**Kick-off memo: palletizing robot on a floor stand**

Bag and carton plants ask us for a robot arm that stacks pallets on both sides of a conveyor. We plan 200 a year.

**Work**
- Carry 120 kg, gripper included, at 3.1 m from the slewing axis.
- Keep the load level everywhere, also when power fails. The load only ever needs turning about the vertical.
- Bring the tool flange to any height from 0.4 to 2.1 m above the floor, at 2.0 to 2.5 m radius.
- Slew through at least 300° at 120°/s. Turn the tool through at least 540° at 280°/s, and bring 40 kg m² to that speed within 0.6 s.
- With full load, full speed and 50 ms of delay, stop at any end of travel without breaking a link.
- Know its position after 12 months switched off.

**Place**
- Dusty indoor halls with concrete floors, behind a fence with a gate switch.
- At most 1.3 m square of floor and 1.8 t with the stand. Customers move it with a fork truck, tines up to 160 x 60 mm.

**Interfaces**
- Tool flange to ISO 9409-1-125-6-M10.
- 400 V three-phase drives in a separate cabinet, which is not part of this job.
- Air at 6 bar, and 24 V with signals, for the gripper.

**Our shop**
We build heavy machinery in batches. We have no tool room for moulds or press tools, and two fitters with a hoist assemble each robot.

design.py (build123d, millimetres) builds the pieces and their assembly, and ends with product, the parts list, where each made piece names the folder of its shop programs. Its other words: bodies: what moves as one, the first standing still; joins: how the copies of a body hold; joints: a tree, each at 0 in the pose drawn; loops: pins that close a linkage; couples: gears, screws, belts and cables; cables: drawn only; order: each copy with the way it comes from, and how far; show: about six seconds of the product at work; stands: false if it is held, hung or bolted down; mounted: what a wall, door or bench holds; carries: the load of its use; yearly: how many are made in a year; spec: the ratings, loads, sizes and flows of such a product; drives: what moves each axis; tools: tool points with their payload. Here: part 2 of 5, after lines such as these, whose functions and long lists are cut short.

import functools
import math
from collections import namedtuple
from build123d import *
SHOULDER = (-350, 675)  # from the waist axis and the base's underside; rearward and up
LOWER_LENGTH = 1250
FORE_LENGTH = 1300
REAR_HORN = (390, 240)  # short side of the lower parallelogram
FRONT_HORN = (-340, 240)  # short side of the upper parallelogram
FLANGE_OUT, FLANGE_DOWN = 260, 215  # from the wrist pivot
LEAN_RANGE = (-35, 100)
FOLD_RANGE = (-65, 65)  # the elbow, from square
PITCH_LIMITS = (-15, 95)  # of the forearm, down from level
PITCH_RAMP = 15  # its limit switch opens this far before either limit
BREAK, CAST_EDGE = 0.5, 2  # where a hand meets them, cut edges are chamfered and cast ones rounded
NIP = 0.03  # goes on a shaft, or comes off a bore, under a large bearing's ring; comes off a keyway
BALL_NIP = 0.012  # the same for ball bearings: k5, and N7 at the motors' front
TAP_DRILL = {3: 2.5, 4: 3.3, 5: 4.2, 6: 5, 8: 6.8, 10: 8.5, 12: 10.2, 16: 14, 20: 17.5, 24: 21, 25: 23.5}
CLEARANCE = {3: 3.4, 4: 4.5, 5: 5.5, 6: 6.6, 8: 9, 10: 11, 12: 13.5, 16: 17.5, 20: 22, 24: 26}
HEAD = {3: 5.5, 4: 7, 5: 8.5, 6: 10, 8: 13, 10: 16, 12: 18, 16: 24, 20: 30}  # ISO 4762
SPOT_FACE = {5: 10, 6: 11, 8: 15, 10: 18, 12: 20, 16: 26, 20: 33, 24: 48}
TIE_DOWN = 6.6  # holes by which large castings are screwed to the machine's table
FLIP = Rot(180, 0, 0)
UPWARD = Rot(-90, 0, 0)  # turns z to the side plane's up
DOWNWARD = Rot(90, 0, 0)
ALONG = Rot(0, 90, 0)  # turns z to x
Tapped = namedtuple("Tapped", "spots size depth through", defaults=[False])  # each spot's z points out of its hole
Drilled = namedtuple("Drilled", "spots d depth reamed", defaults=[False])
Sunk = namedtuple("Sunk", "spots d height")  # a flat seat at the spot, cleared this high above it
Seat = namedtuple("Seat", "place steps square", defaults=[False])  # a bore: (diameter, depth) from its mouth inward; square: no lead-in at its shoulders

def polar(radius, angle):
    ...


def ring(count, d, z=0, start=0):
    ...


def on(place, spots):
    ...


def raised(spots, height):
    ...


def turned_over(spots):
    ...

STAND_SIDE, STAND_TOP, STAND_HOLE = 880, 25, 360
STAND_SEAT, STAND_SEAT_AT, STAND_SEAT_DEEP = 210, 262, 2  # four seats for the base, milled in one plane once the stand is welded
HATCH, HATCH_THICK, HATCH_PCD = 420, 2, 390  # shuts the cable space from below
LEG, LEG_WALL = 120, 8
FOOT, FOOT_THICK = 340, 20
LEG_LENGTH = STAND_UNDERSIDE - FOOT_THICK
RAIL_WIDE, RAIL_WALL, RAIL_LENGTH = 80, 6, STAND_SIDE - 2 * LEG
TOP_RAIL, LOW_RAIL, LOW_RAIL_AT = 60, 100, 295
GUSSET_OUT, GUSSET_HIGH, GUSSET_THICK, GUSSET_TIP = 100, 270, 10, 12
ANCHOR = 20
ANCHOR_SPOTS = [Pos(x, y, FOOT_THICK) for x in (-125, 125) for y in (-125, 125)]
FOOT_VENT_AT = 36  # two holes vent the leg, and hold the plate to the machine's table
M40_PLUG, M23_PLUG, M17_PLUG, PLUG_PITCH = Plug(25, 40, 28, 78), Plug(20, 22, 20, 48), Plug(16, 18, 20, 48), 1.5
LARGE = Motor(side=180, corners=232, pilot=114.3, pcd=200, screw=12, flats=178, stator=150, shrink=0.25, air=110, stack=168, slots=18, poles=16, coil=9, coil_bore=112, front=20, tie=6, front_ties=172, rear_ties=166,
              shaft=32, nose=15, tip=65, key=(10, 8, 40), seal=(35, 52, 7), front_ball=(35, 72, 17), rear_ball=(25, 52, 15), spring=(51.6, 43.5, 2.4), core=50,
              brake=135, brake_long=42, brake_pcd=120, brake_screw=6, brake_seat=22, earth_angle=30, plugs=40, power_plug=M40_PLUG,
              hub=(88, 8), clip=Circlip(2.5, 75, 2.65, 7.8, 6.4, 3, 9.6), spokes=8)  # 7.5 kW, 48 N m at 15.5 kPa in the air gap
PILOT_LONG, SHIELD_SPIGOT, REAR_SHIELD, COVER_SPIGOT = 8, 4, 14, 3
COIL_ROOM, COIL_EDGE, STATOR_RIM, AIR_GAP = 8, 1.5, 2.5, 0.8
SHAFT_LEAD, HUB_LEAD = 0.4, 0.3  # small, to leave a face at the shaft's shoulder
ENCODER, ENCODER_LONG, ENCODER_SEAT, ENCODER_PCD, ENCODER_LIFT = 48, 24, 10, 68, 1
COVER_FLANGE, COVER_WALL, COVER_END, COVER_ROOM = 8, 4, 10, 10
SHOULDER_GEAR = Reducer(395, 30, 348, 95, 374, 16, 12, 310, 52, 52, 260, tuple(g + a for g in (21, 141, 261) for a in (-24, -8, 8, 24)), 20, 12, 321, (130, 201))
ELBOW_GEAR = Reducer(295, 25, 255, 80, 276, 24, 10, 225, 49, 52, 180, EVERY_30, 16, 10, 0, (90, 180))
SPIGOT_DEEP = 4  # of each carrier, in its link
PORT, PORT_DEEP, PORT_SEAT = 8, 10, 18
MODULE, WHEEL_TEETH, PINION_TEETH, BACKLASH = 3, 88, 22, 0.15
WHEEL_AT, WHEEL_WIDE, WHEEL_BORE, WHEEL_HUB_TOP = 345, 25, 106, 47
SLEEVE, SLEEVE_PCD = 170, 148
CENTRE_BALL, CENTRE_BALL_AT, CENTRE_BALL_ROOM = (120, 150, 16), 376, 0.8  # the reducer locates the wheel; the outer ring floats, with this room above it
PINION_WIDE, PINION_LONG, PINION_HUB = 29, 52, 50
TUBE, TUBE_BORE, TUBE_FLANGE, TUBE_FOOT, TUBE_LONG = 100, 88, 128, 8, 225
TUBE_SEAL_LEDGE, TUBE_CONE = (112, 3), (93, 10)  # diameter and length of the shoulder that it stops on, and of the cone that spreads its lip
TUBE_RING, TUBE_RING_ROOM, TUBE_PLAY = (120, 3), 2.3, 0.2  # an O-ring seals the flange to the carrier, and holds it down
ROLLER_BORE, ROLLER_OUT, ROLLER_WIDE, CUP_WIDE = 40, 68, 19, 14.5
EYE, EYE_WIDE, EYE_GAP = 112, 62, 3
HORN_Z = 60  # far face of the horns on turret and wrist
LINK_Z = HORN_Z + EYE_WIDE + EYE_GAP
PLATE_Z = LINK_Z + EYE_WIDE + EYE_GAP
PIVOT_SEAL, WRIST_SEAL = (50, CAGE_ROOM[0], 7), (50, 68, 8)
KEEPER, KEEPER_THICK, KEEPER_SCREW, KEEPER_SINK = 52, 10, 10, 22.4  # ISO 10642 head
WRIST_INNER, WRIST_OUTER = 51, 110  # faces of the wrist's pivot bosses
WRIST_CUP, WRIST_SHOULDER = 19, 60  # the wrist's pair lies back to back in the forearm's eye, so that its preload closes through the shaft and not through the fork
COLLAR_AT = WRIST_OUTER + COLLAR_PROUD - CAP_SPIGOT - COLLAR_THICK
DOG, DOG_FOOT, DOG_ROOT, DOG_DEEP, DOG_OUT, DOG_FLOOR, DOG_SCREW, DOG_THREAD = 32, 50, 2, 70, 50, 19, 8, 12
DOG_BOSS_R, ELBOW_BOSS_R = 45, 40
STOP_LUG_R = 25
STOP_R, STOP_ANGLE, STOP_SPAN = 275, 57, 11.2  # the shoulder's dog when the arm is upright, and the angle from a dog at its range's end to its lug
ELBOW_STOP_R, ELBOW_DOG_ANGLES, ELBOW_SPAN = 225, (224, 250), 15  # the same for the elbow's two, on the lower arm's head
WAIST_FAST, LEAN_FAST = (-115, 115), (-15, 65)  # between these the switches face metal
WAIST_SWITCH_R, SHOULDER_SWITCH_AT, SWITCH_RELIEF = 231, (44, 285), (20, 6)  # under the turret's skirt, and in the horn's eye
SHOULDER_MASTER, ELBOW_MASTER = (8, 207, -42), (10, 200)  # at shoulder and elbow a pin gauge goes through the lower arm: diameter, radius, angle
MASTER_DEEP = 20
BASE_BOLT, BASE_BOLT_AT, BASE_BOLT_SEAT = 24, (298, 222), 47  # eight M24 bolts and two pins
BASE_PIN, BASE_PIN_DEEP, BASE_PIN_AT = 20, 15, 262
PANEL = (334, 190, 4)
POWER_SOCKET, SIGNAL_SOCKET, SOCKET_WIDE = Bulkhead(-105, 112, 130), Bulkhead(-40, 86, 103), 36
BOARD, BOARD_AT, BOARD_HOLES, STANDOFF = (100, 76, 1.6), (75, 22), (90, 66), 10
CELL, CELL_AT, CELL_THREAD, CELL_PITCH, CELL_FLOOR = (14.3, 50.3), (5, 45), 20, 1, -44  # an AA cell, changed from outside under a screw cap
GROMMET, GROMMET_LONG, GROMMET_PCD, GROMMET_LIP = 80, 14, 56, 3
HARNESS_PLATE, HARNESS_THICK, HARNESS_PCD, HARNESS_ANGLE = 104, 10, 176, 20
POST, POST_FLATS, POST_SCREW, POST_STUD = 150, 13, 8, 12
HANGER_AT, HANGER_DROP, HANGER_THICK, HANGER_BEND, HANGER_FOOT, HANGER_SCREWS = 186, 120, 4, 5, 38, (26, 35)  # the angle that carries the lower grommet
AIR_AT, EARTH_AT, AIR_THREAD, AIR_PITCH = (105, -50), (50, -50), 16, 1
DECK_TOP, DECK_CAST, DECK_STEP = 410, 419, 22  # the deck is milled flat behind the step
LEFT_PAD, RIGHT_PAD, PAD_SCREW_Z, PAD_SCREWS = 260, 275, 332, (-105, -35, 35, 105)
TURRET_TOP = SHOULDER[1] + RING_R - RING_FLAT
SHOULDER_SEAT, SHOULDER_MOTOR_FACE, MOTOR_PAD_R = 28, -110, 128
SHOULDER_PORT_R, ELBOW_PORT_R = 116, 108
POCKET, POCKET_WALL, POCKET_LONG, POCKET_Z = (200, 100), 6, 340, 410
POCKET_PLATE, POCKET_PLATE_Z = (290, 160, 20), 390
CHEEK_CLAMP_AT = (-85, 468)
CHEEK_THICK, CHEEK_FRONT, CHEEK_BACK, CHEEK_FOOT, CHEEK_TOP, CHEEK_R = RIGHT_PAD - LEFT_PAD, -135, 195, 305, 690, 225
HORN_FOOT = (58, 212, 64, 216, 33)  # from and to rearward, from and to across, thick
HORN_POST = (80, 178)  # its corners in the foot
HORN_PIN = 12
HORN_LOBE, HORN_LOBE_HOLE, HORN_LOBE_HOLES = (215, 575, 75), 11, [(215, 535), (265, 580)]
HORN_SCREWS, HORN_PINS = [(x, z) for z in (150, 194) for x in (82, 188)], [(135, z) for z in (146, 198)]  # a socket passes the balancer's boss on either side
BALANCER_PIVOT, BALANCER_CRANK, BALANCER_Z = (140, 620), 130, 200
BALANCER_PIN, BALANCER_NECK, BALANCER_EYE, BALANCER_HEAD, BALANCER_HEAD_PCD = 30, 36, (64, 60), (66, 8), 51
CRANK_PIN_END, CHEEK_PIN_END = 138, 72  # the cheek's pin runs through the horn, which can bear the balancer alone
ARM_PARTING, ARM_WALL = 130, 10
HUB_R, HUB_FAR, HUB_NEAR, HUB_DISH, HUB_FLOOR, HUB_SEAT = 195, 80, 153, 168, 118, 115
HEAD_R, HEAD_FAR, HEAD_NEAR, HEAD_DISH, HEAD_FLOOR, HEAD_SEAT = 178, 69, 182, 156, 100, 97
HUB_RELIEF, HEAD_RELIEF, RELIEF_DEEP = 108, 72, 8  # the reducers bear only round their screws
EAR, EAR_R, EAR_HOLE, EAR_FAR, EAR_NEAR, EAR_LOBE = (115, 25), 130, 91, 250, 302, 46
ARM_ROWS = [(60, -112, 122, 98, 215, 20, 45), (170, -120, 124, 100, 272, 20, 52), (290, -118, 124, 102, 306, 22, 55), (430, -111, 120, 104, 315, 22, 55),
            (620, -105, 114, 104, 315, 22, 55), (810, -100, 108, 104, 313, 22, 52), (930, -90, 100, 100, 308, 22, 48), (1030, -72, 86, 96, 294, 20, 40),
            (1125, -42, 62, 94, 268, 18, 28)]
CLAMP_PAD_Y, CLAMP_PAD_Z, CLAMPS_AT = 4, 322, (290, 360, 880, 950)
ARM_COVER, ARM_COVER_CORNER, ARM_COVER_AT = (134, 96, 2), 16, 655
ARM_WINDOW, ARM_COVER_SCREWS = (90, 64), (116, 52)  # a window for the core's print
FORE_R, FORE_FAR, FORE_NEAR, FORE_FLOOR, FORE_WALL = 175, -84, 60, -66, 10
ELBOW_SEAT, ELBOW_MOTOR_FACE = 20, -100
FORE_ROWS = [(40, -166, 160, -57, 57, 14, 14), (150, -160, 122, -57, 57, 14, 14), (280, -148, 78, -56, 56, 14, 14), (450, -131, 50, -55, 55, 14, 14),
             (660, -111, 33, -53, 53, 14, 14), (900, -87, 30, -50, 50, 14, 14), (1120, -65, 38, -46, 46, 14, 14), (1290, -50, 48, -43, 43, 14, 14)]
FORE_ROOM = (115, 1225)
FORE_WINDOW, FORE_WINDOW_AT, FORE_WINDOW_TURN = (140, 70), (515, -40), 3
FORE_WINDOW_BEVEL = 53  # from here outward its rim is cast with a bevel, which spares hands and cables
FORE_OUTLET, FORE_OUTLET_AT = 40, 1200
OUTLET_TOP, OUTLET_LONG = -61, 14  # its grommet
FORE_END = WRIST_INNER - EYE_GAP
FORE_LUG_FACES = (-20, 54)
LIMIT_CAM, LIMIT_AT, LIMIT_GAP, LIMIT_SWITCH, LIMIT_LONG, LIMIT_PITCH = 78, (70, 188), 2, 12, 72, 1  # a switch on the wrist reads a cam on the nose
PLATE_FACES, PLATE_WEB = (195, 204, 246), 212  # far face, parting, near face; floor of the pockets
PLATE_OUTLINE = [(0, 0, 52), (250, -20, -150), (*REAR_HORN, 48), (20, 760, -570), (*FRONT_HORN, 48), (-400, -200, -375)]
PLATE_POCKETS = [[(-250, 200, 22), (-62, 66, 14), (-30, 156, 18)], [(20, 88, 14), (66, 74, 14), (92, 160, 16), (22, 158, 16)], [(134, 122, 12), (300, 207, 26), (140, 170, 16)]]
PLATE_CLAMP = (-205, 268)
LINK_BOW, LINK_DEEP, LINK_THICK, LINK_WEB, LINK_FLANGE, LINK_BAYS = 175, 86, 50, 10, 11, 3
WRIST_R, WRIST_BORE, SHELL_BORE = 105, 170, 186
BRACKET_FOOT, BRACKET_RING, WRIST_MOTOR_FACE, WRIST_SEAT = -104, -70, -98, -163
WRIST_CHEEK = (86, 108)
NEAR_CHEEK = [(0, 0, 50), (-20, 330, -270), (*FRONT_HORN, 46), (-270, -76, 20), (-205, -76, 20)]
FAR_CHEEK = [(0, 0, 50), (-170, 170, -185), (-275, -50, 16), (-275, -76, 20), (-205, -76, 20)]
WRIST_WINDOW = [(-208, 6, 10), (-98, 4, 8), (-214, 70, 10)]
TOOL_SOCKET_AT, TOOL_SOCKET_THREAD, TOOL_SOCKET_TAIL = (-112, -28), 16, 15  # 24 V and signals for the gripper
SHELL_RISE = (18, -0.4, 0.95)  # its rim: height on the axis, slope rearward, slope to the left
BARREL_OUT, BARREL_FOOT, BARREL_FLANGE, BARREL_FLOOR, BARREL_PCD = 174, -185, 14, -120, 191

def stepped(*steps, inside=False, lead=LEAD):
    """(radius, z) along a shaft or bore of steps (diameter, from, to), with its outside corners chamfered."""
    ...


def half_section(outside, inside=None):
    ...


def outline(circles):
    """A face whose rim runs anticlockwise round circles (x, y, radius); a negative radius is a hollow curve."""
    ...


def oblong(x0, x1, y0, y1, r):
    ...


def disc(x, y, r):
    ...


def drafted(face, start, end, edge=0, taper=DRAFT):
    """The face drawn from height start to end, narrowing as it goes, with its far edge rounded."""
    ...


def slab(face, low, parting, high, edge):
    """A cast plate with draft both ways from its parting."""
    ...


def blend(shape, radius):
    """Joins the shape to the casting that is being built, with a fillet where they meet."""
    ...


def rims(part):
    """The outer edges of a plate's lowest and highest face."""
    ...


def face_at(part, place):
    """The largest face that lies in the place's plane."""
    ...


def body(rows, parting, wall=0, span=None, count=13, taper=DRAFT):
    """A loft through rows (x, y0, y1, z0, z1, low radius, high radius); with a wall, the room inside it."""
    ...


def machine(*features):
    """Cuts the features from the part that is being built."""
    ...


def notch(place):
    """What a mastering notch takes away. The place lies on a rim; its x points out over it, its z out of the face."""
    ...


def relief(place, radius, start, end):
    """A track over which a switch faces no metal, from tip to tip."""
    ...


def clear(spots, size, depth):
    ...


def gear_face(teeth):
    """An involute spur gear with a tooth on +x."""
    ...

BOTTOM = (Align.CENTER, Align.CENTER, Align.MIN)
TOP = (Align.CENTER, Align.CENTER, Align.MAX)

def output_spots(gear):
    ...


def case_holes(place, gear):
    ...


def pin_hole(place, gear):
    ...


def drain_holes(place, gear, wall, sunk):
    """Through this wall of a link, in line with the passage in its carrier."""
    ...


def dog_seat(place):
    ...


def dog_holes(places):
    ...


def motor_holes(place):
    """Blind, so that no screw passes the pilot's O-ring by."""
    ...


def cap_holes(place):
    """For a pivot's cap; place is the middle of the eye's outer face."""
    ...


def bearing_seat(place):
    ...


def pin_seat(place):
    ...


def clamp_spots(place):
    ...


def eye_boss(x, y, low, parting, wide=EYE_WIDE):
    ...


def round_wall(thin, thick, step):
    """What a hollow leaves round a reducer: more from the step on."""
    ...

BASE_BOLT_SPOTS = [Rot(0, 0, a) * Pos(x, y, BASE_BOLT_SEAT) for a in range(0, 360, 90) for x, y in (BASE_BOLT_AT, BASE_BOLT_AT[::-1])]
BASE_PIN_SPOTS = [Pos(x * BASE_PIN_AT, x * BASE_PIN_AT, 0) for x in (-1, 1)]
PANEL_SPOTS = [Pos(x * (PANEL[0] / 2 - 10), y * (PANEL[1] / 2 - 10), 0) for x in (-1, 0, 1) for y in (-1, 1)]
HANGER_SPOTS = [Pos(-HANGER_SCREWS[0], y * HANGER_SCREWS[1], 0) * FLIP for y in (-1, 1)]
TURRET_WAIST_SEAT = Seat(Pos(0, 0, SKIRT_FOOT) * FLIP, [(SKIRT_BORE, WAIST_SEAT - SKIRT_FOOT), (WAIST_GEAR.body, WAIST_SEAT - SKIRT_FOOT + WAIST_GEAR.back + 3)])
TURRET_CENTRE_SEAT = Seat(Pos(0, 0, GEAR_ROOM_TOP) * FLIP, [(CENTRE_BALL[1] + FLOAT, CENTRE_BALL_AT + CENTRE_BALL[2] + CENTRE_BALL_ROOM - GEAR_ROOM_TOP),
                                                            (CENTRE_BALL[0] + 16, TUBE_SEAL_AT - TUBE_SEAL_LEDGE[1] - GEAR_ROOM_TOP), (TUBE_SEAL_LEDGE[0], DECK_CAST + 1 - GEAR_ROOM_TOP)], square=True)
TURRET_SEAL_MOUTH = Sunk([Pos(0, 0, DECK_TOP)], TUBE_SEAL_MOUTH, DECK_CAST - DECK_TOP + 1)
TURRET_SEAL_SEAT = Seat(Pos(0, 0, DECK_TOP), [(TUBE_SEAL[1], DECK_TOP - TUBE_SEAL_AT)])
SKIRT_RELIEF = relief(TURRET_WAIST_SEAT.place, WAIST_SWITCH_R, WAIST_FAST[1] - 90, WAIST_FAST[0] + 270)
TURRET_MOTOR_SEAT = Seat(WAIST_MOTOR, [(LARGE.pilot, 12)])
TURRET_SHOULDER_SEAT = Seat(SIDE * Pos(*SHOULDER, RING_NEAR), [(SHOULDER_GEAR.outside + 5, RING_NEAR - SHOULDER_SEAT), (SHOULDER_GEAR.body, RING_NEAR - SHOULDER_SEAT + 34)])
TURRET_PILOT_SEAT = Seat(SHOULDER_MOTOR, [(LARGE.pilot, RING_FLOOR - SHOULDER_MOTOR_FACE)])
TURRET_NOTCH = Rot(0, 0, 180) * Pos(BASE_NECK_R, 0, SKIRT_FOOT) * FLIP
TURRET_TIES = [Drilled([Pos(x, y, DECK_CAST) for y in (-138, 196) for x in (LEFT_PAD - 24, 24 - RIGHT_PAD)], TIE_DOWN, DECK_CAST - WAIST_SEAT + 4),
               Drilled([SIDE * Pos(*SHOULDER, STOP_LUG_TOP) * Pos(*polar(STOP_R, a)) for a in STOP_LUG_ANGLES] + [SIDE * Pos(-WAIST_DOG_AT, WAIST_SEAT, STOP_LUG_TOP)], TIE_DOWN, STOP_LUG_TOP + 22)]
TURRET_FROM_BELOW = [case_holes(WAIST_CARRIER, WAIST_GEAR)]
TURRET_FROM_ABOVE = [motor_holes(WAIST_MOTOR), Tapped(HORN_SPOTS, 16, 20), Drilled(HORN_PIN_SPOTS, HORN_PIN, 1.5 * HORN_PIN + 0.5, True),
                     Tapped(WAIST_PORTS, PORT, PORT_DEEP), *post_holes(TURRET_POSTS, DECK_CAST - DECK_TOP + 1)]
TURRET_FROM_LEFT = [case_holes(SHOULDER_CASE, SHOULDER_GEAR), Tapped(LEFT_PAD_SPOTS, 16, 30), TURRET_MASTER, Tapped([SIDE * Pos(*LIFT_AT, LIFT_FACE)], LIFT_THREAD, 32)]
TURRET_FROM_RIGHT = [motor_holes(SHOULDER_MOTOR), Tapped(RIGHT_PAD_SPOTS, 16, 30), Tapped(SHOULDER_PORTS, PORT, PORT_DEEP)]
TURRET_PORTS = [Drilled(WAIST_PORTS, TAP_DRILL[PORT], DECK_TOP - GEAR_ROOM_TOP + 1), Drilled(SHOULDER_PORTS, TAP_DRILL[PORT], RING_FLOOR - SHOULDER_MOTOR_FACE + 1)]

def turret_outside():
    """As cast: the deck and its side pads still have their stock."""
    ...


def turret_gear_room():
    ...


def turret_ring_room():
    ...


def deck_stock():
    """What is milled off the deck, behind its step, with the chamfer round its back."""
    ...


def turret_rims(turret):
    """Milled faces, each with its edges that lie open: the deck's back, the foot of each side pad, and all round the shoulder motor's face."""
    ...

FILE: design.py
def make_turret():
    with BuildPart() as turret:
        add(turret_outside())
        chamfer(face_at(turret, TURRET_WAIST_SEAT.place).edges(), BREAK)
        add([turret_gear_room(), turret_ring_room(), notch(TURRET_NOTCH), deck_stock()], mode=Mode.SUBTRACT)
        split(bisect_by=Plane.XY.offset(TURRET_TOP), keep=Keep.BOTTOM)
        split(bisect_by=Plane.YZ.offset(LEFT_PAD), keep=Keep.BOTTOM)
        split(bisect_by=Plane.YZ.offset(-RIGHT_PAD), keep=Keep.TOP)
        chamfer([edge for _, rim in turret_rims(turret)[1:] for edge in rim], BREAK)
        machine(TURRET_WAIST_SEAT, SKIRT_RELIEF, TURRET_CENTRE_SEAT, TURRET_SEAL_MOUTH, TURRET_SEAL_SEAT, TURRET_MOTOR_SEAT, TURRET_SHOULDER_SEAT, TURRET_PILOT_SEAT)
        machine(*TURRET_FROM_BELOW, *TURRET_FROM_ABOVE, *TURRET_FROM_LEFT, *TURRET_FROM_RIGHT, *TURRET_PORTS, *TURRET_TIES)
    return turret.part


# ================================================================ the turret's horn, in the side plane
LINK_FOOT = (SHOULDER[0] + REAR_HORN[0], SHOULDER[1] + REAR_HORN[1])
HORN_PARTING = HORN_Z + 20
BALANCER_BOSS = BALANCER_Z - BALANCER_EYE[1] / 2 - 1
HORN_SCREW_SPOTS = [Pos(x, DECK_TOP + HORN_FOOT[4] - 5, z) * UPWARD for x, z in HORN_SCREWS]
HORN_PIN_SEAT = pin_seat(Pos(*LINK_FOOT, HORN_Z + EYE_WIDE))
HORN_BALANCER_SEAT = Seat(Pos(*BALANCER_PIVOT, BALANCER_BOSS), [(BALANCER_PIN, BALANCER_BOSS - HORN_Z - 6)])
HORN_FROM_BELOW = [clear([Pos(x, DECK_TOP, z) * DOWNWARD for x, z in HORN_SCREWS], 16, HORN_FOOT[4]), Drilled([Pos(x, DECK_TOP, z) * DOWNWARD for x, z in HORN_PINS], HORN_PIN, 1.5 * HORN_PIN + 0.5, True)]
SHOULDER_SWITCH = Tapped([Pos(*LINK_FOOT, HORN_Z) * Pos(*polar(*SHOULDER_SWITCH_AT)) * FLIP], LIMIT_SWITCH, 2 * LIMIT_SWITCH, True)
SHOULDER_SWITCH_ROOM = Sunk(turned_over(raised(SHOULDER_SWITCH.spots, -SHOULDER_SWITCH.depth)), LIMIT_SWITCH + 2, EYE_WIDE - SHOULDER_SWITCH.depth)
HORN_LEDGE = 134  # the foot's top is milled from here outward
HORN_TIES = Drilled([Pos(x, y, HORN_Z + 22) for x, y in ((125, 495), (125, 540), (110, 710), (92, 790))], TIE_DOWN, 16)
HORN_HOLES = Drilled([Pos(x, y, HORN_Z + EYE_WIDE - 14) for x, y in HORN_LOBE_HOLES], HORN_LOBE_HOLE, EYE_WIDE - 26)


@functools.cache
def horn_outside():
    """As cast: the foot still has its stock."""
    x0, x1, z0, z1, thick = HORN_FOOT
    post = [(*LINK_FOOT, 48), (-560, 640, -600), *[(x, DECK_TOP + 20, 14) for x in HORN_POST], (-190, 620, 390)]
    with BuildPart() as horn:
        add(slab(outline(post), HORN_Z + 6, HORN_PARTING, HORN_Z + EYE_WIDE - 6, 7))
        add(slab(outline([(150, 475, 20), HORN_LOBE, (150, 680, 20)]), HORN_Z + 14, HORN_PARTING, HORN_Z + EYE_WIDE - 14, 5))
        for pocket in ([(92, 690, 20), (146, 700, 20), (84, 828, 14)], [(100, 480, 16), (158, 480, 16), (160, 546, 16), (88, 560, 16)]):
            add(drafted(outline(pocket), HORN_Z + EYE_WIDE - 5, HORN_Z + 22, 6), mode=Mode.SUBTRACT)
        blend(slab(oblong(x0, x1, DECK_TOP - 5.5, DECK_TOP + thick, 5), z0, HORN_PARTING, z1, 0), 5)
        blend(eye_boss(*LINK_FOOT, HORN_Z, HORN_PARTING), 3)
        blend(drafted(disc(*BALANCER_PIVOT, 32), HORN_PARTING, BALANCER_BOSS, 2), 8)
    return horn.part


def make_horn():
    with BuildPart() as horn:
        add(horn_outside())
        split(bisect_by=Plane(Pos(0, DECK_TOP, 0) * UPWARD), keep=Keep.TOP)
        with Locations((HORN_FOOT[0], HORN_SCREW_SPOTS[0].position.Y, HORN_LEDGE)):
            Box(HORN_FOOT[1] - HORN_FOOT[0], 8, 100, align=Align.MIN, mode=Mode.SUBTRACT)
        machine(HORN_PIN_SEAT, HORN_BALANCER_SEAT, SHOULDER_SWITCH_ROOM, SHOULDER_SWITCH, *HORN_FROM_BELOW, HORN_HOLES, HORN_TIES)
    return horn.part


# ================================================================ lower arm
SHOULDER_CARRIER = Pos(0, 0, SHOULDER_SEAT)
ELBOW_CARRIER = Pos(LOWER_LENGTH, 0, ELBOW_SEAT)
HUB_FACE = SHOULDER_SEAT + SHOULDER_GEAR.face - SPIGOT_DEEP
HEAD_FACE = ELBOW_SEAT + ELBOW_GEAR.face - SPIGOT_DEEP
CRANK = polar(BALANCER_CRANK, 90 + math.degrees(math.atan2(BALANCER_PIVOT[1] - SHOULDER[1], BALANCER_PIVOT[0] - SHOULDER[0])))  # no torque when upright
CRANK_FACE = EAR_NEAR + 3
ARM_DOGS = turned_over([Pos(*polar(STOP_R, STOP_ANGLE - 90), HUB_FACE), *[Pos(LOWER_LENGTH, 0, HEAD_FACE) * Pos(*polar(ELBOW_STOP_R, a)) for a in ELBOW_DOG_ANGLES]])
ELBOW_LUG_ANGLES = (ELBOW_DOG_ANGLES[0] - 90 - FOLD_RANGE[1] - ELBOW_SPAN, ELBOW_DOG_ANGLES[1] - 90 - FOLD_RANGE[0] + ELBOW_SPAN)  # on the forearm
ARM_MASTERS = [Drilled([Pos(*polar(*SHOULDER_MASTER[1:]), HUB_FAR) * FLIP], SHOULDER_MASTER[0], HUB_NEAR - HUB_FAR + 2, True),
               Drilled([Pos(LOWER_LENGTH, 0, HEAD_FAR) * Pos(*polar(ELBOW_MASTER[1], 90 + ELBOW_LUG_ANGLES[0])) * FLIP], ELBOW_MASTER[0], HEAD_NEAR - HEAD_FAR + 2, True)]
SHOULDER_DRAIN = drain_holes(SHOULDER_CARRIER, SHOULDER_GEAR, HUB_SEAT - HUB_FACE - SPIGOT_DEEP, 6)
ELBOW_DRAIN = drain_holes(ELBOW_CARRIER, ELBOW_GEAR, HEAD_SEAT - HEAD_FACE - SPIGOT_DEEP, 6)
ARM_CLAMPS = [Pos(x, CLAMP_PAD_Y, CLAMP_PAD_Z) * Rot(0, 0, 90) for x in CLAMPS_AT]
ARM_COVER_PLACE = Pos(ARM_COVER_AT, CLAMP_PAD_Y, CLAMP_PAD_Z)
ARM_COVER_SPOTS = [Pos(x * ARM_COVER_SCREWS[0] / 2, y * ARM_COVER_SCREWS[1] / 2, 0) for x in (-1, 1) for y in (-1, 1)]
DOG_LUG_TOP = DOG_DEEP + DOG_THREAD  # from the face that the dog stands on
HUB_SCREW_SPOTS = raised(on(SHOULDER_CARRIER, output_spots(SHOULDER_GEAR)), HUB_SEAT - HUB_FACE - SPIGOT_DEEP)
HEAD_SCREW_SPOTS = raised(on(ELBOW_CARRIER, output_spots(ELBOW_GEAR)), HEAD_SEAT - HEAD_FACE - SPIGOT_DEEP)
HUB_SPIGOT = Seat(Pos(0, 0, HUB_FACE) * FLIP, [(SHOULDER_GEAR.carrier, SPIGOT_DEEP)])
HEAD_SPIGOT = Seat(Pos(LOWER_LENGTH, 0, HEAD_FACE) * FLIP, [(ELBOW_GEAR.carrier, SPIGOT_DEEP), (KEEPER + 10, LINK_Z - HEAD_FACE), (ROLLER_BORE, LINK_Z + EYE_WIDE - HEAD_FACE)])
CRANK_SPOT = Pos(*CRANK, CRANK_FACE)
CRANK_HOLES = [Drilled([CRANK_SPOT], BALANCER_NECK, CRANK_FACE - EAR_FAR + 3, True), Drilled([CRANK_SPOT], BALANCER_PIN, CRANK_FACE - CRANK_PIN_END + 2, True)]  # reamed in line
ARM_FROM_FAR = [clear(turned_over(on(SHOULDER_CARRIER, output_spots(SHOULDER_GEAR))), SHOULDER_GEAR.out_screw, HUB_FLOOR - HUB_FAR), pin_hole(SHOULDER_CARRIER, SHOULDER_GEAR),
                clear(turned_over(on(ELBOW_CARRIER, output_spots(ELBOW_GEAR))), ELBOW_GEAR.out_screw, HEAD_FLOOR - HEAD_FAR), pin_hole(ELBOW_CARRIER, ELBOW_GEAR),
                dog_holes(ARM_DOGS), *ARM_MASTERS]
ARM_TIES = Drilled([Pos(x, y, HEAD_FACE) * FLIP for x, y in (*[polar(HUB_R - 14, a) for a in (140, 250)], *[(LOWER_LENGTH, y * (HEAD_DISH - 13)) for y in (-1, 1)])], TIE_DOWN, HUB_NEAR - HEAD_FACE)
ARM_FROM_NEAR = [Sunk(HUB_SCREW_SPOTS, SPOT_FACE[SHOULDER_GEAR.out_screw], 6), Sunk(HEAD_SCREW_SPOTS, SPOT_FACE[ELBOW_GEAR.out_screw], 6), Tapped(on(CRANK_SPOT, ring(2, BALANCER_HEAD_PCD)), 6, 15),
                 Tapped([s for clamp in ARM_CLAMPS for s in clamp_spots(clamp)], 6, 11), Tapped(on(ARM_COVER_PLACE, ARM_COVER_SPOTS), 5, 10), *SHOULDER_DRAIN, *ELBOW_DRAIN]


@functools.cache
def lower_arm_outside():
    stop, (first, second) = ARM_DOGS[0].position, ELBOW_DOG_ANGLES
    head_lug = outline([(*polar(r, a), round_) for r, a, round_ in ((ELBOW_STOP_R, first, ELBOW_BOSS_R), (ELBOW_STOP_R, second, ELBOW_BOSS_R), (165, second + 10, 30), (165, first - 8, 30))])
    with BuildPart() as arm:
        add(slab(outline([(0, 0, HUB_R), (330, 0, 100)]), HUB_FAR, ARM_PARTING, HUB_NEAR, 12))
        blend(slab(outline([(stop.X, stop.Y, DOG_BOSS_R), (stop.X - 40, stop.Y + 50, 38)]), HUB_FACE, ARM_PARTING, HUB_FACE + DOG_LUG_TOP, 4), 6)  # lug for the shoulder's dog
        add(body(ARM_ROWS, ARM_PARTING))
        blend(slab(outline([(LOWER_LENGTH - 350, 5, 76), (LOWER_LENGTH, 0, HEAD_R)]), HEAD_FAR, ARM_PARTING, HEAD_NEAR, 12), 8)
        add(drafted(outline([(*EAR, EAR_R), (*CRANK, EAR_LOBE)]), ARM_PARTING, EAR_NEAR, 10))  # carries the balancer's pin
        add(drafted(disc(*CRANK, BALANCER_HEAD[0] / 2 + 1), EAR_NEAR - 1, CRANK_FACE))
        add(drafted(disc(LOWER_LENGTH, 0, 56), HEAD_NEAR - 1, LINK_Z + EYE_WIDE + 1))
        add(drafted(disc(0, 0, SHOULDER_GEAR.carrier / 2 + 16), HUB_FAR + 1, HUB_FACE))
        add(drafted(disc(LOWER_LENGTH, 0, ELBOW_GEAR.carrier / 2 + 16), HEAD_FAR + 1, HEAD_FACE))
        add(slab(head_lug, HEAD_FACE, ARM_PARTING, HEAD_FACE + DOG_LUG_TOP, 3).moved(Pos(LOWER_LENGTH, 0, 0)))  # lug for the elbow's dogs
        for x, r, face in ((0, HUB_RELIEF, HUB_FACE), (LOWER_LENGTH, HEAD_RELIEF, HEAD_FACE)):
            add(drafted(disc(x, 0, r), face - 1, face + RELIEF_DEEP, 3), mode=Mode.SUBTRACT)
        for x, half, corner in [(x, 17, 10) for x in CLAMPS_AT] + [(ARM_COVER_AT, ARM_COVER[0] / 2 + 2, 20)]:  # pads for the conduit's holders and the cover
            blend(drafted(oblong(x - half, x + half, CLAMP_PAD_Y - 50, CLAMP_PAD_Y + 50, corner), CLAMP_PAD_Z - 40, CLAMP_PAD_Z), 6)
    return arm.part


def arm_window():
    long, wide = ARM_WINDOW
    return drafted(oblong(-long / 2, long / 2, -wide / 2, wide / 2, 16), -25, 25).moved(ARM_COVER_PLACE)


@functools.cache
def lower_arm_room():
    """The hollow with its window, the two dishes, and the slot in which the balancer swings."""
    with BuildPart() as room:
        add(body(ARM_ROWS, ARM_PARTING, ARM_WALL, (EAR[0] + 55, ARM_ROWS[-1][0])))
        add(arm_window())
        add(slab(outline([(LOWER_LENGTH - 300, 4, 58), (LOWER_LENGTH - 150, 0, 108)]), HEAD_FLOOR + 3, ARM_PARTING, HEAD_NEAR - 18, 8))
        add(drafted(disc(*EAR, EAR_HOLE + 4), CLAMP_PAD_Z + 10, HUB_FLOOR + 1, taper=1))
        add(drafted(disc(0, 0, HUB_DISH), HUB_NEAR + 3, HUB_FLOOR, 8))
        add(drafted(outline([(-60, -150, 10), (166, -150, 10), (48, 185, 10), (-60, 185, 10)]), HUB_NEAR + 1, EAR_FAR, 6))
        add(drafted(disc(*CRANK, 32), HUB_FLOOR - 1, BALANCER_BOSS - 1, 2), mode=Mode.SUBTRACT)
        add(drafted(disc(LOWER_LENGTH, 0, HEAD_DISH + 5), CLAMP_PAD_Z + 10, HEAD_FLOOR, 10))
        add(drafted(disc(LOWER_LENGTH, 0, 50), HEAD_FLOOR - 1, LINK_Z + EYE_WIDE, 3), mode=Mode.SUBTRACT)
    return room.part


def make_lower_arm():
    with BuildPart() as arm:
        add(lower_arm_outside())
        add(lower_arm_room(), mode=Mode.SUBTRACT)
        machine(HUB_SPIGOT, HEAD_SPIGOT, *map(dog_seat, ARM_DOGS), *CRANK_HOLES, *ARM_FROM_FAR, *ARM_FROM_NEAR, ARM_TIES)
    return arm.part


def arm_cover_blank():
    with BuildSketch() as blank:
        Rectangle(*ARM_COVER[:2])
        chamfer(blank.vertices(), ARM_COVER_CORNER)
        with Locations(ARM_COVER_SPOTS):
            Circle(CLEARANCE[5] / 2, mode=Mode.SUBTRACT)
    return blank.sketch


def make_arm_cover():
    with BuildPart() as plate:
        extrude(arm_cover_blank(), ARM_COVER[2])
    return plate.part


# ================================================================ forearm
ELBOW_CASE = Pos(0, 0, ELBOW_SEAT)
ELBOW_MOTOR = Pos(0, 0, ELBOW_MOTOR_FACE) * FLIP
ELBOW_PORTS = on(ELBOW_MOTOR, [Pos(x * ELBOW_PORT_R, 0, 0) for x in (-1, 1)])
FORE_EYES = [Pos(FORE_LENGTH, 0, FORE_END), Pos(FORE_LENGTH, 0, -FORE_END) * FLIP]
OUTLET = Pos(FORE_OUTLET_AT, OUTLET_TOP, 0) * DOWNWARD
FORE_CLAMP = Pos(215, -95, -66) * FLIP * Rot(0, 0, 90)
FORE_GEAR_SEAT = Seat(Pos(0, 0, FORE_NEAR), [(ELBOW_GEAR.outside + 5, FORE_NEAR - ELBOW_SEAT), (ELBOW_GEAR.body, FORE_NEAR - ELBOW_SEAT + 34)])
FORE_PILOT_SEAT = Seat(ELBOW_MOTOR, [(LARGE.pilot, FORE_FLOOR - ELBOW_MOTOR_FACE)])
CUP_SEAT = (ROLLER_OUT - NIP, FORE_END - WRIST_CUP)
FORE_CUP_SEATS = [Seat(FORE_EYES[0], [CUP_SEAT]), Seat(FORE_EYES[1], [CUP_SEAT, (WRIST_SHOULDER, FORE_END + WRIST_CUP)], square=True)]
FORE_FROM_NEAR = [case_holes(ELBOW_CASE, ELBOW_GEAR), Drilled([Pos(*polar(ELBOW_MASTER[1], ELBOW_LUG_ANGLES[0]), FORE_LUG_FACES[1])], ELBOW_MASTER[0], MASTER_DEEP, True)]
FORE_TIES = Drilled([Pos(x, y, FORE_NEAR) for x, y in (polar(ELBOW_STOP_R, ELBOW_LUG_ANGLES[1]), (300, -30), (700, -35), (1130, -12))], TIE_DOWN, 2 * FORE_NEAR)
FORE_FROM_FAR = [motor_holes(ELBOW_MOTOR), Tapped(clamp_spots(FORE_CLAMP), 6, 11),
                 Tapped(ELBOW_PORTS, PORT, PORT_DEEP), Drilled(ELBOW_PORTS, TAP_DRILL[PORT], FORE_FLOOR - ELBOW_MOTOR_FACE + 1)]


def limit_cam():
    """Faces the limit switch for as long as the forearm may pitch at full speed."""
    start, end = [LIMIT_AT[1] - 180 - pitch for pitch in (PITCH_LIMITS[1] - PITCH_RAMP, PITCH_LIMITS[0] + PITCH_RAMP)]
    rim = Edge.make_three_point_arc(*[polar(LIMIT_CAM, a) for a in (start, (start + end) / 2, end)])
    sector = Face(Wire([Edge.make_line((0, 0), rim @ 0), rim, Edge.make_line(rim @ 1, (0, 0))]))
    return sector.fillet_2d(4, sector.vertices())


@functools.cache
def forearm_outside():
    clamp, lug = FORE_CLAMP.position, outline([(FORE_R - 30, 0, 42), (ELBOW_STOP_R, 0, STOP_LUG_R)])
    with BuildPart() as arm:
        add(body(FORE_ROWS, 0))
        add(slab(disc(0, 0, FORE_R), FORE_FAR, 0, FORE_NEAR, 10))
        blend(drafted(disc(0, 0, MOTOR_PAD_R), FORE_FAR + 1, ELBOW_MOTOR_FACE), 8)
        blend(eye_boss(FORE_LENGTH, 0, -FORE_END, 0, 2 * FORE_END), 8)
        add(drafted(limit_cam(), 0, -FORE_END).moved(Pos(FORE_LENGTH, 0, 0)))
        for angle in ELBOW_LUG_ANGLES:  # lugs for the lower arm's buffers
            add(slab(lug, FORE_LUG_FACES[0], 0, FORE_LUG_FACES[1], 4).moved(Rot(0, 0, angle)))
        blend(drafted(oblong(clamp.X - 17, clamp.X + 17, clamp.Y - 49, clamp.Y + 49, 10), -50, clamp.Z), 6)
    return arm.part


@functools.cache
def forearm_room(beyond=10):
    """The hollow, with its two windows and the cables' outlet."""
    with BuildPart() as room:
        add(body(FORE_ROWS, 0, FORE_WALL, FORE_ROOM))
        add(round_wall(FORE_R - 20, FORE_R - 11, -10), mode=Mode.SUBTRACT)
        with BuildSketch(Pos(*FORE_WINDOW_AT, 0)):
            SlotOverall(*FORE_WINDOW, rotation=FORE_WINDOW_TURN)
        extrude(amount=FORE_NEAR + beyond, both=True)
        with BuildSketch(Pos(*FORE_WINDOW_AT, 0), mode=Mode.PRIVATE) as mouth:
            SlotOverall(*[size + 2 * (FORE_NEAR - FORE_WINDOW_BEVEL) for size in FORE_WINDOW], rotation=FORE_WINDOW_TURN)
        add([drafted(mouth.sketch.face(), side * FORE_NEAR, side * (FORE_WINDOW_BEVEL - 1), taper=45) for side in (-1, 1)])
        with Locations(Pos(FORE_OUTLET_AT, -20, 0) * DOWNWARD):
            Cylinder(FORE_OUTLET / 2, 45 + beyond, align=BOTTOM)
    return room.part


def forearm_gear_room():
    return drafted(disc(0, 0, ELBOW_GEAR.body / 2 + 8), ELBOW_SEAT - 32, FORE_FLOOR, 8)


def make_forearm():
    with BuildPart() as arm:
        add(forearm_outside())
        chamfer(face_at(arm, ELBOW_MOTOR).edges(), BREAK)
        add([forearm_room(), forearm_gear_room()], mode=Mode.SUBTRACT)
        machine(FORE_GEAR_SEAT, FORE_PILOT_SEAT, *FORE_CUP_SEATS, *FORE_FROM_NEAR, *FORE_FROM_FAR, FORE_TIES)
    return arm.part


# ================================================================ elbow plate and rear link
PLATE_EYES = [Pos(*at, PLATE_Z + EYE_WIDE) for at in ((0, 0), REAR_HORN, FRONT_HORN)]
PLATE_CLAMP_PLACE = Pos(*PLATE_CLAMP, (PLATE_FACES[0] + PLATE_FACES[2]) / 2) * UPWARD
PLATE_TIES = Drilled([Pos(x, y, PLATE_WEB) for x, y in ((-200, 185), (-70, 115), (50, 120), (245, 188))], TIE_DOWN, PLATE_WEB - PLATE_FACES[0])
PLATE_FROM_ABOVE = [Tapped(clamp_spots(PLATE_CLAMP_PLACE), 6, 11)]


@functools.cache
def elbow_plate_outside():
    """As cast: the clamp's pad still has its stock."""
    far, parting, near = PLATE_FACES
    with BuildPart() as plate:
        add(slab(outline(PLATE_OUTLINE), far, parting, near, 4))
        blend(slab(oblong(PLATE_CLAMP[0] - 50, PLATE_CLAMP[0] + 52, PLATE_CLAMP[1] - 58, PLATE_CLAMP[1] + 4, 8), far + 2, parting, near - 2, 3), 8)
        for pocket in PLATE_POCKETS:
            add(drafted(outline(pocket), near + 1, PLATE_WEB, 6, 3), mode=Mode.SUBTRACT)
        for eye in PLATE_EYES:
            blend(eye_boss(eye.position.X, eye.position.Y, PLATE_Z, parting), 3)
    return plate.part


def make_elbow_plate():
    with BuildPart() as plate:
        add(elbow_plate_outside())
        with Locations(PLATE_CLAMP_PLACE):
            Box(106, 80, 20, align=BOTTOM, mode=Mode.SUBTRACT)
        machine(*[bearing_seat(eye) for eye in PLATE_EYES], *[cap_holes(eye) for eye in PLATE_EYES], *PLATE_FROM_ABOVE, PLATE_TIES)
    return plate.part


LINK_PARTING = LINK_Z + EYE_WIDE / 2
LINK_EYES = [Pos(x, 0, LINK_Z + EYE_WIDE) for x in (0, LOWER_LENGTH)]
LINK_RIBS = [0.06 + 0.88 * k / LINK_BAYS for k in range(LINK_BAYS + 1)]  # as shares of its arc
LINK_RELIEFS = [relief(Pos(0, 0, LINK_Z) * Rot(0, 0, SHOULDER_SWITCH_AT[1] - 90) * FLIP, SHOULDER_SWITCH_AT[0] + 3, *leans)  # for the shoulder's switch
                for leans in ((LEAN_RANGE[0] - 20, LEAN_FAST[0]), (LEAN_FAST[1], LEAN_RANGE[1] + 20))]


def on_bow(share, out=0):
    """The point at this share of the rear link's arc."""
    radius = ((LOWER_LENGTH / 2) ** 2 + LINK_BOW ** 2) / (2 * LINK_BOW)
    sweep = math.degrees(math.asin(LOWER_LENGTH / 2 / radius))
    return Vector(*polar(radius + out, -90 + sweep * (2 * share - 1))) + Vector(LOWER_LENGTH / 2, radius - LINK_BOW)


LINK_TIES = Drilled([Pos(on_bow(share)) * Pos(0, 0, LINK_PARTING + LINK_WEB / 2) for share in (0.1, 0.4, 0.6, 0.9)], TIE_DOWN, LINK_WEB)


def bow(start, end, half, corner):
    outer, inner = [[on_bow(share, side * half) for share in (start, (start + end) / 2, end)] for side in (1, -1)]
    face = Face(Wire([Edge.make_three_point_arc(*outer), Edge.make_line(outer[2], inner[2]), Edge.make_three_point_arc(*inner[::-1]), Edge.make_line(inner[0], outer[0])]))
    return face.fillet_2d(corner, face.vertices())


@functools.cache
def rear_link_outside():
    with BuildPart() as link:
        add(slab(bow(0, 1, LINK_DEEP / 2, 10), LINK_PARTING - LINK_THICK / 2, LINK_PARTING, LINK_PARTING + LINK_THICK / 2, 4))
        for start, end in zip(LINK_RIBS, LINK_RIBS[1:]):  # an I section with cross ribs
            bay = bow(start + 0.004, end - 0.004, LINK_DEEP / 2 - LINK_FLANGE, 10)
            for side in (-1, 1):
                add(drafted(bay, LINK_PARTING + side * (LINK_THICK / 2 + 1), LINK_PARTING + side * LINK_WEB / 2, 5, 3), mode=Mode.SUBTRACT)
                fillet(link.edges(Select.NEW), CAST_EDGE)
        for eye in LINK_EYES:
            blend(eye_boss(eye.position.X, 0, LINK_Z, LINK_PARTING), 3)
    return link.part


def make_rear_link():
    with BuildPart() as link:
        add(rear_link_outside())
        machine(bearing_seat(LINK_EYES[0]), cap_holes(LINK_EYES[0]), pin_seat(LINK_EYES[1]), *LINK_RELIEFS, LINK_TIES)
    return link.part


# ================================================================ wrist bracket, about the wrist pivot
WRIST_AXIS = Pos(-FLANGE_OUT, 0, 0) * UPWARD  # z up the flange's axis

BRACKET_FACES = [Pos(0, 0, WRIST_OUTER), Pos(0, 0, -WRIST_OUTER) * FLIP]
BRACKET_UNDERSIDE = WRIST_AXIS * Pos(0, 0, BRACKET_FOOT) * FLIP
BRACKET_BORE = Seat(BRACKET_UNDERSIDE, [(WRIST_BORE, BRACKET_RING - BRACKET_FOOT + 1)])
BRACKET_PIN_SEAT = pin_seat(Pos(*FRONT_HORN, HORN_Z + EYE_WIDE))
BRACKET_SEATS = [Seat(face, [(ROLLER_OUT - NIP, WRIST_OUTER - COLLAR_AT), (WRIST_SEAL[0], WRIST_OUTER - WRIST_INNER)]) for face in BRACKET_FACES]
WRIST_AIR, TOOL_SOCKET, LIMIT_PLACE = [Pos(*at, -WRIST_CHEEK[1]) * FLIP for at in ((-150, -45), TOOL_SOCKET_AT, polar(*LIMIT_AT))]
BRACKET_FINE = [(Tapped([spot], size, WRIST_CHEEK[1] - WRIST_CHEEK[0], True), pitch)
                for spot, size, pitch in ((WRIST_AIR, AIR_THREAD, AIR_PITCH), (TOOL_SOCKET, TOOL_SOCKET_THREAD, PLUG_PITCH), (LIMIT_PLACE, LIMIT_SWITCH, LIMIT_PITCH))]
BRACKET_TIES = Drilled([Pos(x, y, WRIST_CHEEK[1]) for x, y in ((-78, -40), (-118, -56), (-180, -42))], TIE_DOWN, 2 * WRIST_CHEEK[1])
BRACKET_FROM_BELOW = [Tapped(on(BRACKET_UNDERSIDE, ring(8, BARREL_PCD, 0, 22.5)), 8, 20)]


@functools.cache
def wrist_bracket_outside():
    inner, outer = WRIST_CHEEK
    height, rearward, leftward = SHELL_RISE
    with BuildPart() as bracket:
        with Locations(WRIST_AXIS * Pos(0, 0, BRACKET_RING - 1)):
            Cylinder(WRIST_R, 300, align=BOTTOM)
        split(bisect_by=Plane((-FLANGE_OUT, height, 0), z_dir=(-rearward, 1, -leftward)), keep=Keep.BOTTOM)  # the shell that shields the motor
        with Locations((-FLANGE_OUT + 62, BRACKET_RING + 30, 0)):
            Box(100, 300, 2 * inner + 40, align=(Align.MIN, Align.MIN, Align.CENTER), mode=Mode.SUBTRACT)
        with Locations(WRIST_AXIS * Pos(0, 0, BRACKET_FOOT)):
            Cylinder(WRIST_R, BRACKET_RING - BRACKET_FOOT, align=BOTTOM)
        add(drafted(outline(NEAR_CHEEK), inner, outer, 7))
        add(drafted(outline(FAR_CHEEK), -inner, -outer, 7))
        add(drafted(outline(WRIST_WINDOW), outer + 1, inner - 20), mode=Mode.SUBTRACT)
        add(eye_boss(*FRONT_HORN, HORN_Z, inner))
        add(eye_boss(0, 0, WRIST_INNER, inner, WRIST_OUTER - WRIST_INNER))
        add(eye_boss(0, 0, -WRIST_OUTER, -inner, WRIST_OUTER - WRIST_INNER))
        with Locations(WRIST_AXIS * Pos(0, 0, BRACKET_RING)):
            Cylinder(SHELL_BORE / 2, 245, align=BOTTOM, mode=Mode.SUBTRACT)
    return bracket.part


def make_wrist_bracket():
    with BuildPart() as bracket:
        add(wrist_bracket_outside())
        machine(BRACKET_BORE, BRACKET_PIN_SEAT, *BRACKET_SEATS, *map(cap_holes, BRACKET_FACES), *[hole for hole, _ in BRACKET_FINE], *BRACKET_FROM_BELOW, BRACKET_TIES)
    return bracket.part


# ================================================================ stand
STAND_FLOOR = STAND_TOP - STAND_SEAT_DEEP
STAND_SEATS = Sunk([Pos(x * STAND_SEAT_AT, y * STAND_SEAT_AT, STAND_FLOOR) for x, y in ((1, 1), (-1, 1), (-1, -1), (1, -1))], STAND_SEAT, STAND_SEAT_DEEP)
STAND_BOLT_SPOTS = raised(BASE_BOLT_SPOTS, STAND_FLOOR - BASE_BOLT_SEAT)
HATCH_SPOTS = ring(4, HATCH_PCD, 0, 45)
STAND_TIES = Drilled(turned_over(HATCH_SPOTS), TAP_DRILL[6], STAND_TOP)
STAND_HOLES = [Tapped(STAND_BOLT_SPOTS, BASE_BOLT, STAND_FLOOR, True), Drilled(raised(BASE_PIN_SPOTS, STAND_FLOOR), BASE_PIN, BASE_PIN_DEEP + 0.5, True), Tapped(STAND_TIES.spots, 6, 13)]


def box_tube(wide, high, wall, length):
    with BuildPart() as tube:
        with BuildSketch():
            RectangleRounded(wide, high, 2 * wall)
            RectangleRounded(wide - 2 * wall, high - 2 * wall, wall, mode=Mode.SUBTRACT)
        extrude(amount=length / 2, both=True)
    return tube.part


def top_plate_blank():
    with BuildSketch() as blank:
        RectangleRounded(STAND_SIDE + 10, STAND_SIDE + 10, 16)
        Circle(STAND_HOLE / 2, mode=Mode.SUBTRACT)  # lets a driver reach the waist's screws
    return blank.sketch


def make_top_plate():
    with BuildPart() as plate:
        extrude(top_plate_blank(), STAND_TOP)
        chamfer(rims(plate), BREAK)
        machine(STAND_SEATS, STAND_TIES, *STAND_HOLES)
    return plate.part


def hatch_blank():
    with BuildSketch() as blank:
        Circle(HATCH / 2)
        with Locations(HATCH_SPOTS):
            Circle(CLEARANCE[6] / 2, mode=Mode.SUBTRACT)
    return blank.sketch


def make_hatch():
    with BuildPart() as hatch:
        extrude(hatch_blank(), HATCH_THICK)
    return hatch.part


def make_leg():
    return box_tube(LEG, LEG, LEG_WALL, LEG_LENGTH)


def make_top_rail():
    return box_tube(RAIL_WIDE, TOP_RAIL, RAIL_WALL, RAIL_LENGTH)


def make_low_rail():
    return box_tube(RAIL_WIDE, LOW_RAIL, RAIL_WALL, RAIL_LENGTH)


FOOT_VENTS = Drilled([Pos(way * FOOT_VENT_AT, way * FOOT_VENT_AT, FOOT_THICK) for way in (-1, 1)], TIE_DOWN, FOOT_THICK)


def foot_plate_blank():
    with BuildSketch() as blank:
        RectangleRounded(FOOT, FOOT, 10)
        with Locations(*[(spot.position.X, spot.position.Y) for spot in ANCHOR_SPOTS]):
            Circle(CLEARANCE[ANCHOR] / 2, mode=Mode.SUBTRACT)
    return blank.sketch


def make_foot_plate():
    with BuildPart() as plate:
        extrude(foot_plate_blank(), FOOT_THICK)
        chamfer(rims(plate), BREAK)
        machine(FOOT_VENTS)
    return plate.part


def gusset_blank():
    with BuildSketch() as blank:
        Polygon((GUSSET_TIP, 0), (GUSSET_OUT, 0), (GUSSET_OUT, GUSSET_TIP), (GUSSET_TIP, GUSSET_HIGH), (0, GUSSET_HIGH), (0, GUSSET_TIP), align=None)
    return blank.sketch


def make_gusset():
    with BuildPart() as gusset:
        extrude(gusset_blank(), GUSSET_THICK)
    return gusset.part


# ================================================================ plates and tubes on base and turret
SOCKETS = [POWER_SOCKET, SIGNAL_SOCKET]
SOCKET_PLACES = [Pos(socket.x, 0, PANEL[2]) for socket in SOCKETS]
SOCKET_SPOTS = {socket: [Pos(x * 16, y * socket.screws / 2, 0) for x in (-1, 1) for y in (-1, 1)] for socket in SOCKETS}
SOCKET_HOLES = [spot for place, socket in zip(SOCKET_PLACES, SOCKETS) for spot in on(place, SOCKET_SPOTS[socket])]
BOARD_SPOTS = [Pos(x * BOARD_HOLES[0] / 2, y * BOARD_HOLES[1] / 2, 0) for x in (-1, 1) for y in (-1, 1)]
PANEL_HOLES = [Tapped(SOCKET_HOLES, 4, PANEL[2], True), Tapped(on(Pos(*BOARD_AT, PANEL[2]), BOARD_SPOTS), 3, PANEL[2], True),
               Tapped([Pos(*EARTH_AT, PANEL[2])], 6, PANEL[2], True)]
PANEL_FINE = [(Tapped([Pos(*at, PANEL[2])], size, PANEL[2], True), pitch) for at, size, pitch in ((AIR_AT, AIR_THREAD, AIR_PITCH), (CELL_AT, CELL_THREAD, CELL_PITCH))]
HARNESS_HOLES = clear(ring(2, HARNESS_PCD, HARNESS_THICK), POST_SCREW, HARNESS_THICK)
CHEEK_CLAMP = Pos(*CHEEK_CLAMP_AT, 0) * FLIP * Rot(0, 0, 90)
CHEEK_PIN_SPOTS = on(Pos(*BALANCER_PIVOT, CHEEK_THICK), ring(2, BALANCER_HEAD_PCD))
CHEEK_SEAT = Seat(Pos(*BALANCER_PIVOT, CHEEK_THICK), [(BALANCER_NECK, CHEEK_THICK)])
CHEEK_HOLES = [Tapped(CHEEK_PIN_SPOTS + turned_over(raised(clamp_spots(CHEEK_CLAMP), -CHEEK_THICK)), 6, CHEEK_THICK, True)]
POCKET_SPOTS = [Pos(x, PAD_SCREW_Z - POCKET_PLATE_Z, POCKET_PLATE[2]) for x in PAD_SCREWS]
POCKET_HOLES = clear(POCKET_SPOTS, 16, POCKET_PLATE[2])
TUBE_OUTSIDE = stepped((TUBE_FLANGE - TUBE_PLAY, 0, TUBE_FOOT - TUBE_RING_ROOM), (TUBE_RING[0], TUBE_FOOT - TUBE_RING_ROOM, TUBE_FOOT - TUBE_PLAY), (TUBE, TUBE_FOOT - TUBE_PLAY, TUBE_LONG), lead=0.5)
TUBE_OUTSIDE[-2:] = (TUBE / 2, TUBE_LONG - TUBE_CONE[1]), (TUBE_CONE[0] / 2, TUBE_LONG)
TUBE_INSIDE = stepped((TUBE_BORE, 0, TUBE_LONG), inside=True, lead=1.5)


def connector_panel_blank():
    with BuildSketch() as blank:
        RectangleRounded(*PANEL[:2], 6)
        with Locations(PANEL_SPOTS):
            Circle(CLEARANCE[6] / 2, mode=Mode.SUBTRACT)
        for socket in SOCKETS:
            with Locations((socket.x, 0)):
                RectangleRounded(SOCKET_WIDE, socket.cut, 3, mode=Mode.SUBTRACT)
    return blank.sketch


def make_connector_panel():
    with BuildPart() as panel:
        extrude(connector_panel_blank(), PANEL[2])
        chamfer(rims(panel), BREAK)
        machine(*PANEL_HOLES, *[hole for hole, _ in PANEL_FINE])
    return panel.part


def make_encoder_board():
    with BuildPart() as board:  # joins the four encoders to the signal socket and backs up their turn counters
        with BuildSketch():
            Rectangle(*BOARD[:2])
            with Locations(BOARD_SPOTS):
                Circle(1.6, mode=Mode.SUBTRACT)
        extrude(amount=BOARD[2])
    return board.part


def harness_plate_blank():
    ear, middle = HARNESS_PCD / 2, (0, 0, HARNESS_PLATE / 2)
    with BuildSketch() as blank:
        add(outline([(ear, 0, 12), middle, (-ear, 0, 12), middle]))
        Circle(GROMMET / 2, mode=Mode.SUBTRACT)
    return blank.sketch


def make_harness_plate():
    with BuildPart() as plate:
        extrude(harness_plate_blank(), HARNESS_THICK)
        machine(HARNESS_HOLES)
    return plate.part


def make_harness_hanger():
    wide, thick, low = HARNESS_PLATE, HANGER_THICK, -HANGER_DROP
    with BuildPart() as hanger:
        with BuildSketch(Plane.XZ) as angle:
            Polygon((0, 0), (-HANGER_FOOT, 0), (-HANGER_FOOT, -thick), (-thick, -thick), (-thick, low), (0, low), align=None)
            for corner, radius in ((0, HANGER_BEND + thick), (-thick, HANGER_BEND)):
                fillet(angle.vertices().sort_by_distance((corner, corner))[0], radius)
        extrude(amount=wide / 2, both=True)
        for d, mode in ((wide, Mode.ADD), (GROMMET, Mode.SUBTRACT)):
            with Locations(Pos(0, 0, low) * ALONG):
                Cylinder(d / 2, thick, align=TOP, mode=mode)
        machine(clear(turned_over(HANGER_SPOTS), POST_SCREW, thick))
    return hanger.part


def cheek_blank():
    with BuildSketch() as blank:
        add(outline([(CHEEK_FRONT + 10, CHEEK_FOOT + 10, 10), (CHEEK_BACK - 10, CHEEK_FOOT + 10, 10), (CHEEK_BACK - 24, CHEEK_TOP - 24, 24), (CHEEK_FRONT + CHEEK_R, CHEEK_TOP - CHEEK_R, CHEEK_R)]))
        with Locations([(x, PAD_SCREW_Z) for x in PAD_SCREWS]):
            Circle(CLEARANCE[16] / 2, mode=Mode.SUBTRACT)
    return blank.sketch


def make_cheek():
    with BuildPart() as cheek:
        extrude(cheek_blank(), CHEEK_THICK)
        chamfer(rims(cheek), BREAK)
        machine(CHEEK_SEAT, *CHEEK_HOLES)
    return cheek.part


def pocket_plate_blank():
    with BuildSketch() as blank:
        RectangleRounded(*POCKET_PLATE[:2], 8)
    return blank.sketch


def make_pocket_plate():
    with BuildPart() as plate:
        extrude(pocket_plate_blank(), POCKET_PLATE[2])
        machine(POCKET_HOLES)
    return plate.part


def make_fork_pocket():
    with BuildPart() as pocket:
        add(box_tube(*POCKET, POCKET_WALL, POCKET_LONG))
        chamfer(pocket.faces().filter_by(Plane.XY).edges(), BREAK)
    return pocket.part


def turned(outside, inside=None, *features):
    with BuildPart() as piece:
        revolve(half_section(outside, inside), Axis.Z)
        machine(*features)
    return piece.part


def make_cable_tube():
    return turned(TUBE_OUTSIDE, TUBE_INSIDE)


# ================================================================ waist gears
# The teeth stay as hobbed and hardened, with backlash for the quench
WHEEL_RECESS = 3
WHEEL_SCREW_SPOTS = ring(6, SLEEVE_PCD, WHEEL_WIDE - 9)
WHEEL_OUTSIDE = stepped((MODULE * (WHEEL_TEETH + 2), 0, WHEEL_WIDE), (CENTRE_BALL[0] + 8, WHEEL_WIDE, CENTRE_BALL_AT - WHEEL_AT), (CENTRE_BALL[0] + BALL_NIP, CENTRE_BALL_AT - WHEEL_AT, WHEEL_HUB_TOP))
WHEEL_INSIDE = stepped((SLEEVE, 0, WHEEL_RECESS), (WHEEL_BORE, WHEEL_RECESS, WHEEL_HUB_TOP), inside=True)
WHEEL_HOLES = [Sunk(WHEEL_SCREW_SPOTS, SPOT_FACE[8], 9), clear(WHEEL_SCREW_SPOTS, 8, WHEEL_WIDE - 9)]
PINION_OUTSIDE = stepped((MODULE * (PINION_TEETH + 2), 0, PINION_WIDE), (PINION_HUB, PINION_WIDE, PINION_LONG))
PINION_INSIDE = stepped((LARGE.shaft, 0, PINION_LONG), inside=True, lead=HUB_LEAD)


def key_floor(d, key):
    return d / 2 - key[1] / 2 - key[0] / 10


def keyway(d, key, low, high):
    """The slot in a hub, on +x (DIN 6885)."""
    return Solid.make_box(key_floor(d, key) + key[1] + 0.3, key[0], high - low, Plane((0, -key[0] / 2, low)))


def toothed(outside, inside, teeth, wide):
    with BuildPart() as gear:
        extrude(gear_face(teeth), wide)
        revolve(half_section([(outside[-3][0] + 4, wide), (outside[-3][0] + 4, outside[-1][1])]), Axis.Z)
        revolve(half_section([(r + 0.01 * (r > MODULE * teeth / 2), z) for r, z in outside], inside), Axis.Z, mode=Mode.INTERSECT)
    return gear.part


def make_centre_wheel():
    with BuildPart() as wheel:
        add(toothed(WHEEL_OUTSIDE, WHEEL_INSIDE, WHEEL_TEETH, WHEEL_WIDE))
        machine(*WHEEL_HOLES)
    return wheel.part


def make_waist_pinion():
    with BuildPart() as pinion:
        add(toothed(PINION_OUTSIDE, PINION_INSIDE, PINION_TEETH, PINION_WIDE))
        add(keyway(LARGE.shaft, LARGE.key, 0, PINION_LONG), mode=Mode.SUBTRACT)
    return pinion.part


# ================================================================ servo motors: z = 0 is the flange's face, the shaft points down
Stations = namedtuple("Stations", "front_ball stack back rear_ball cover brake encoder top")


def stations(m):
    stack = m.front + COIL_ROOM + m.coil
    back = stack + m.stack + m.coil + COIL_ROOM
    brake = back + REAR_SHIELD + COVER_SPIGOT
    encoder = brake + m.brake_long
    return Stations(m.front + SHIELD_SPIGOT - m.front_ball[2], stack, back, back - SHIELD_SPIGOT, back + REAR_SHIELD, brake, encoder, encoder + ENCODER_LONG + COVER_ROOM + COVER_END)


def cup_size(m):
    return m.rear_ties - HEAD[m.tie] - 3


def register(m):
    return cup_size(m) - 2 * COVER_WALL + 2


def tie_spots(d, z):
    return ring(4, d, z, 22.5)
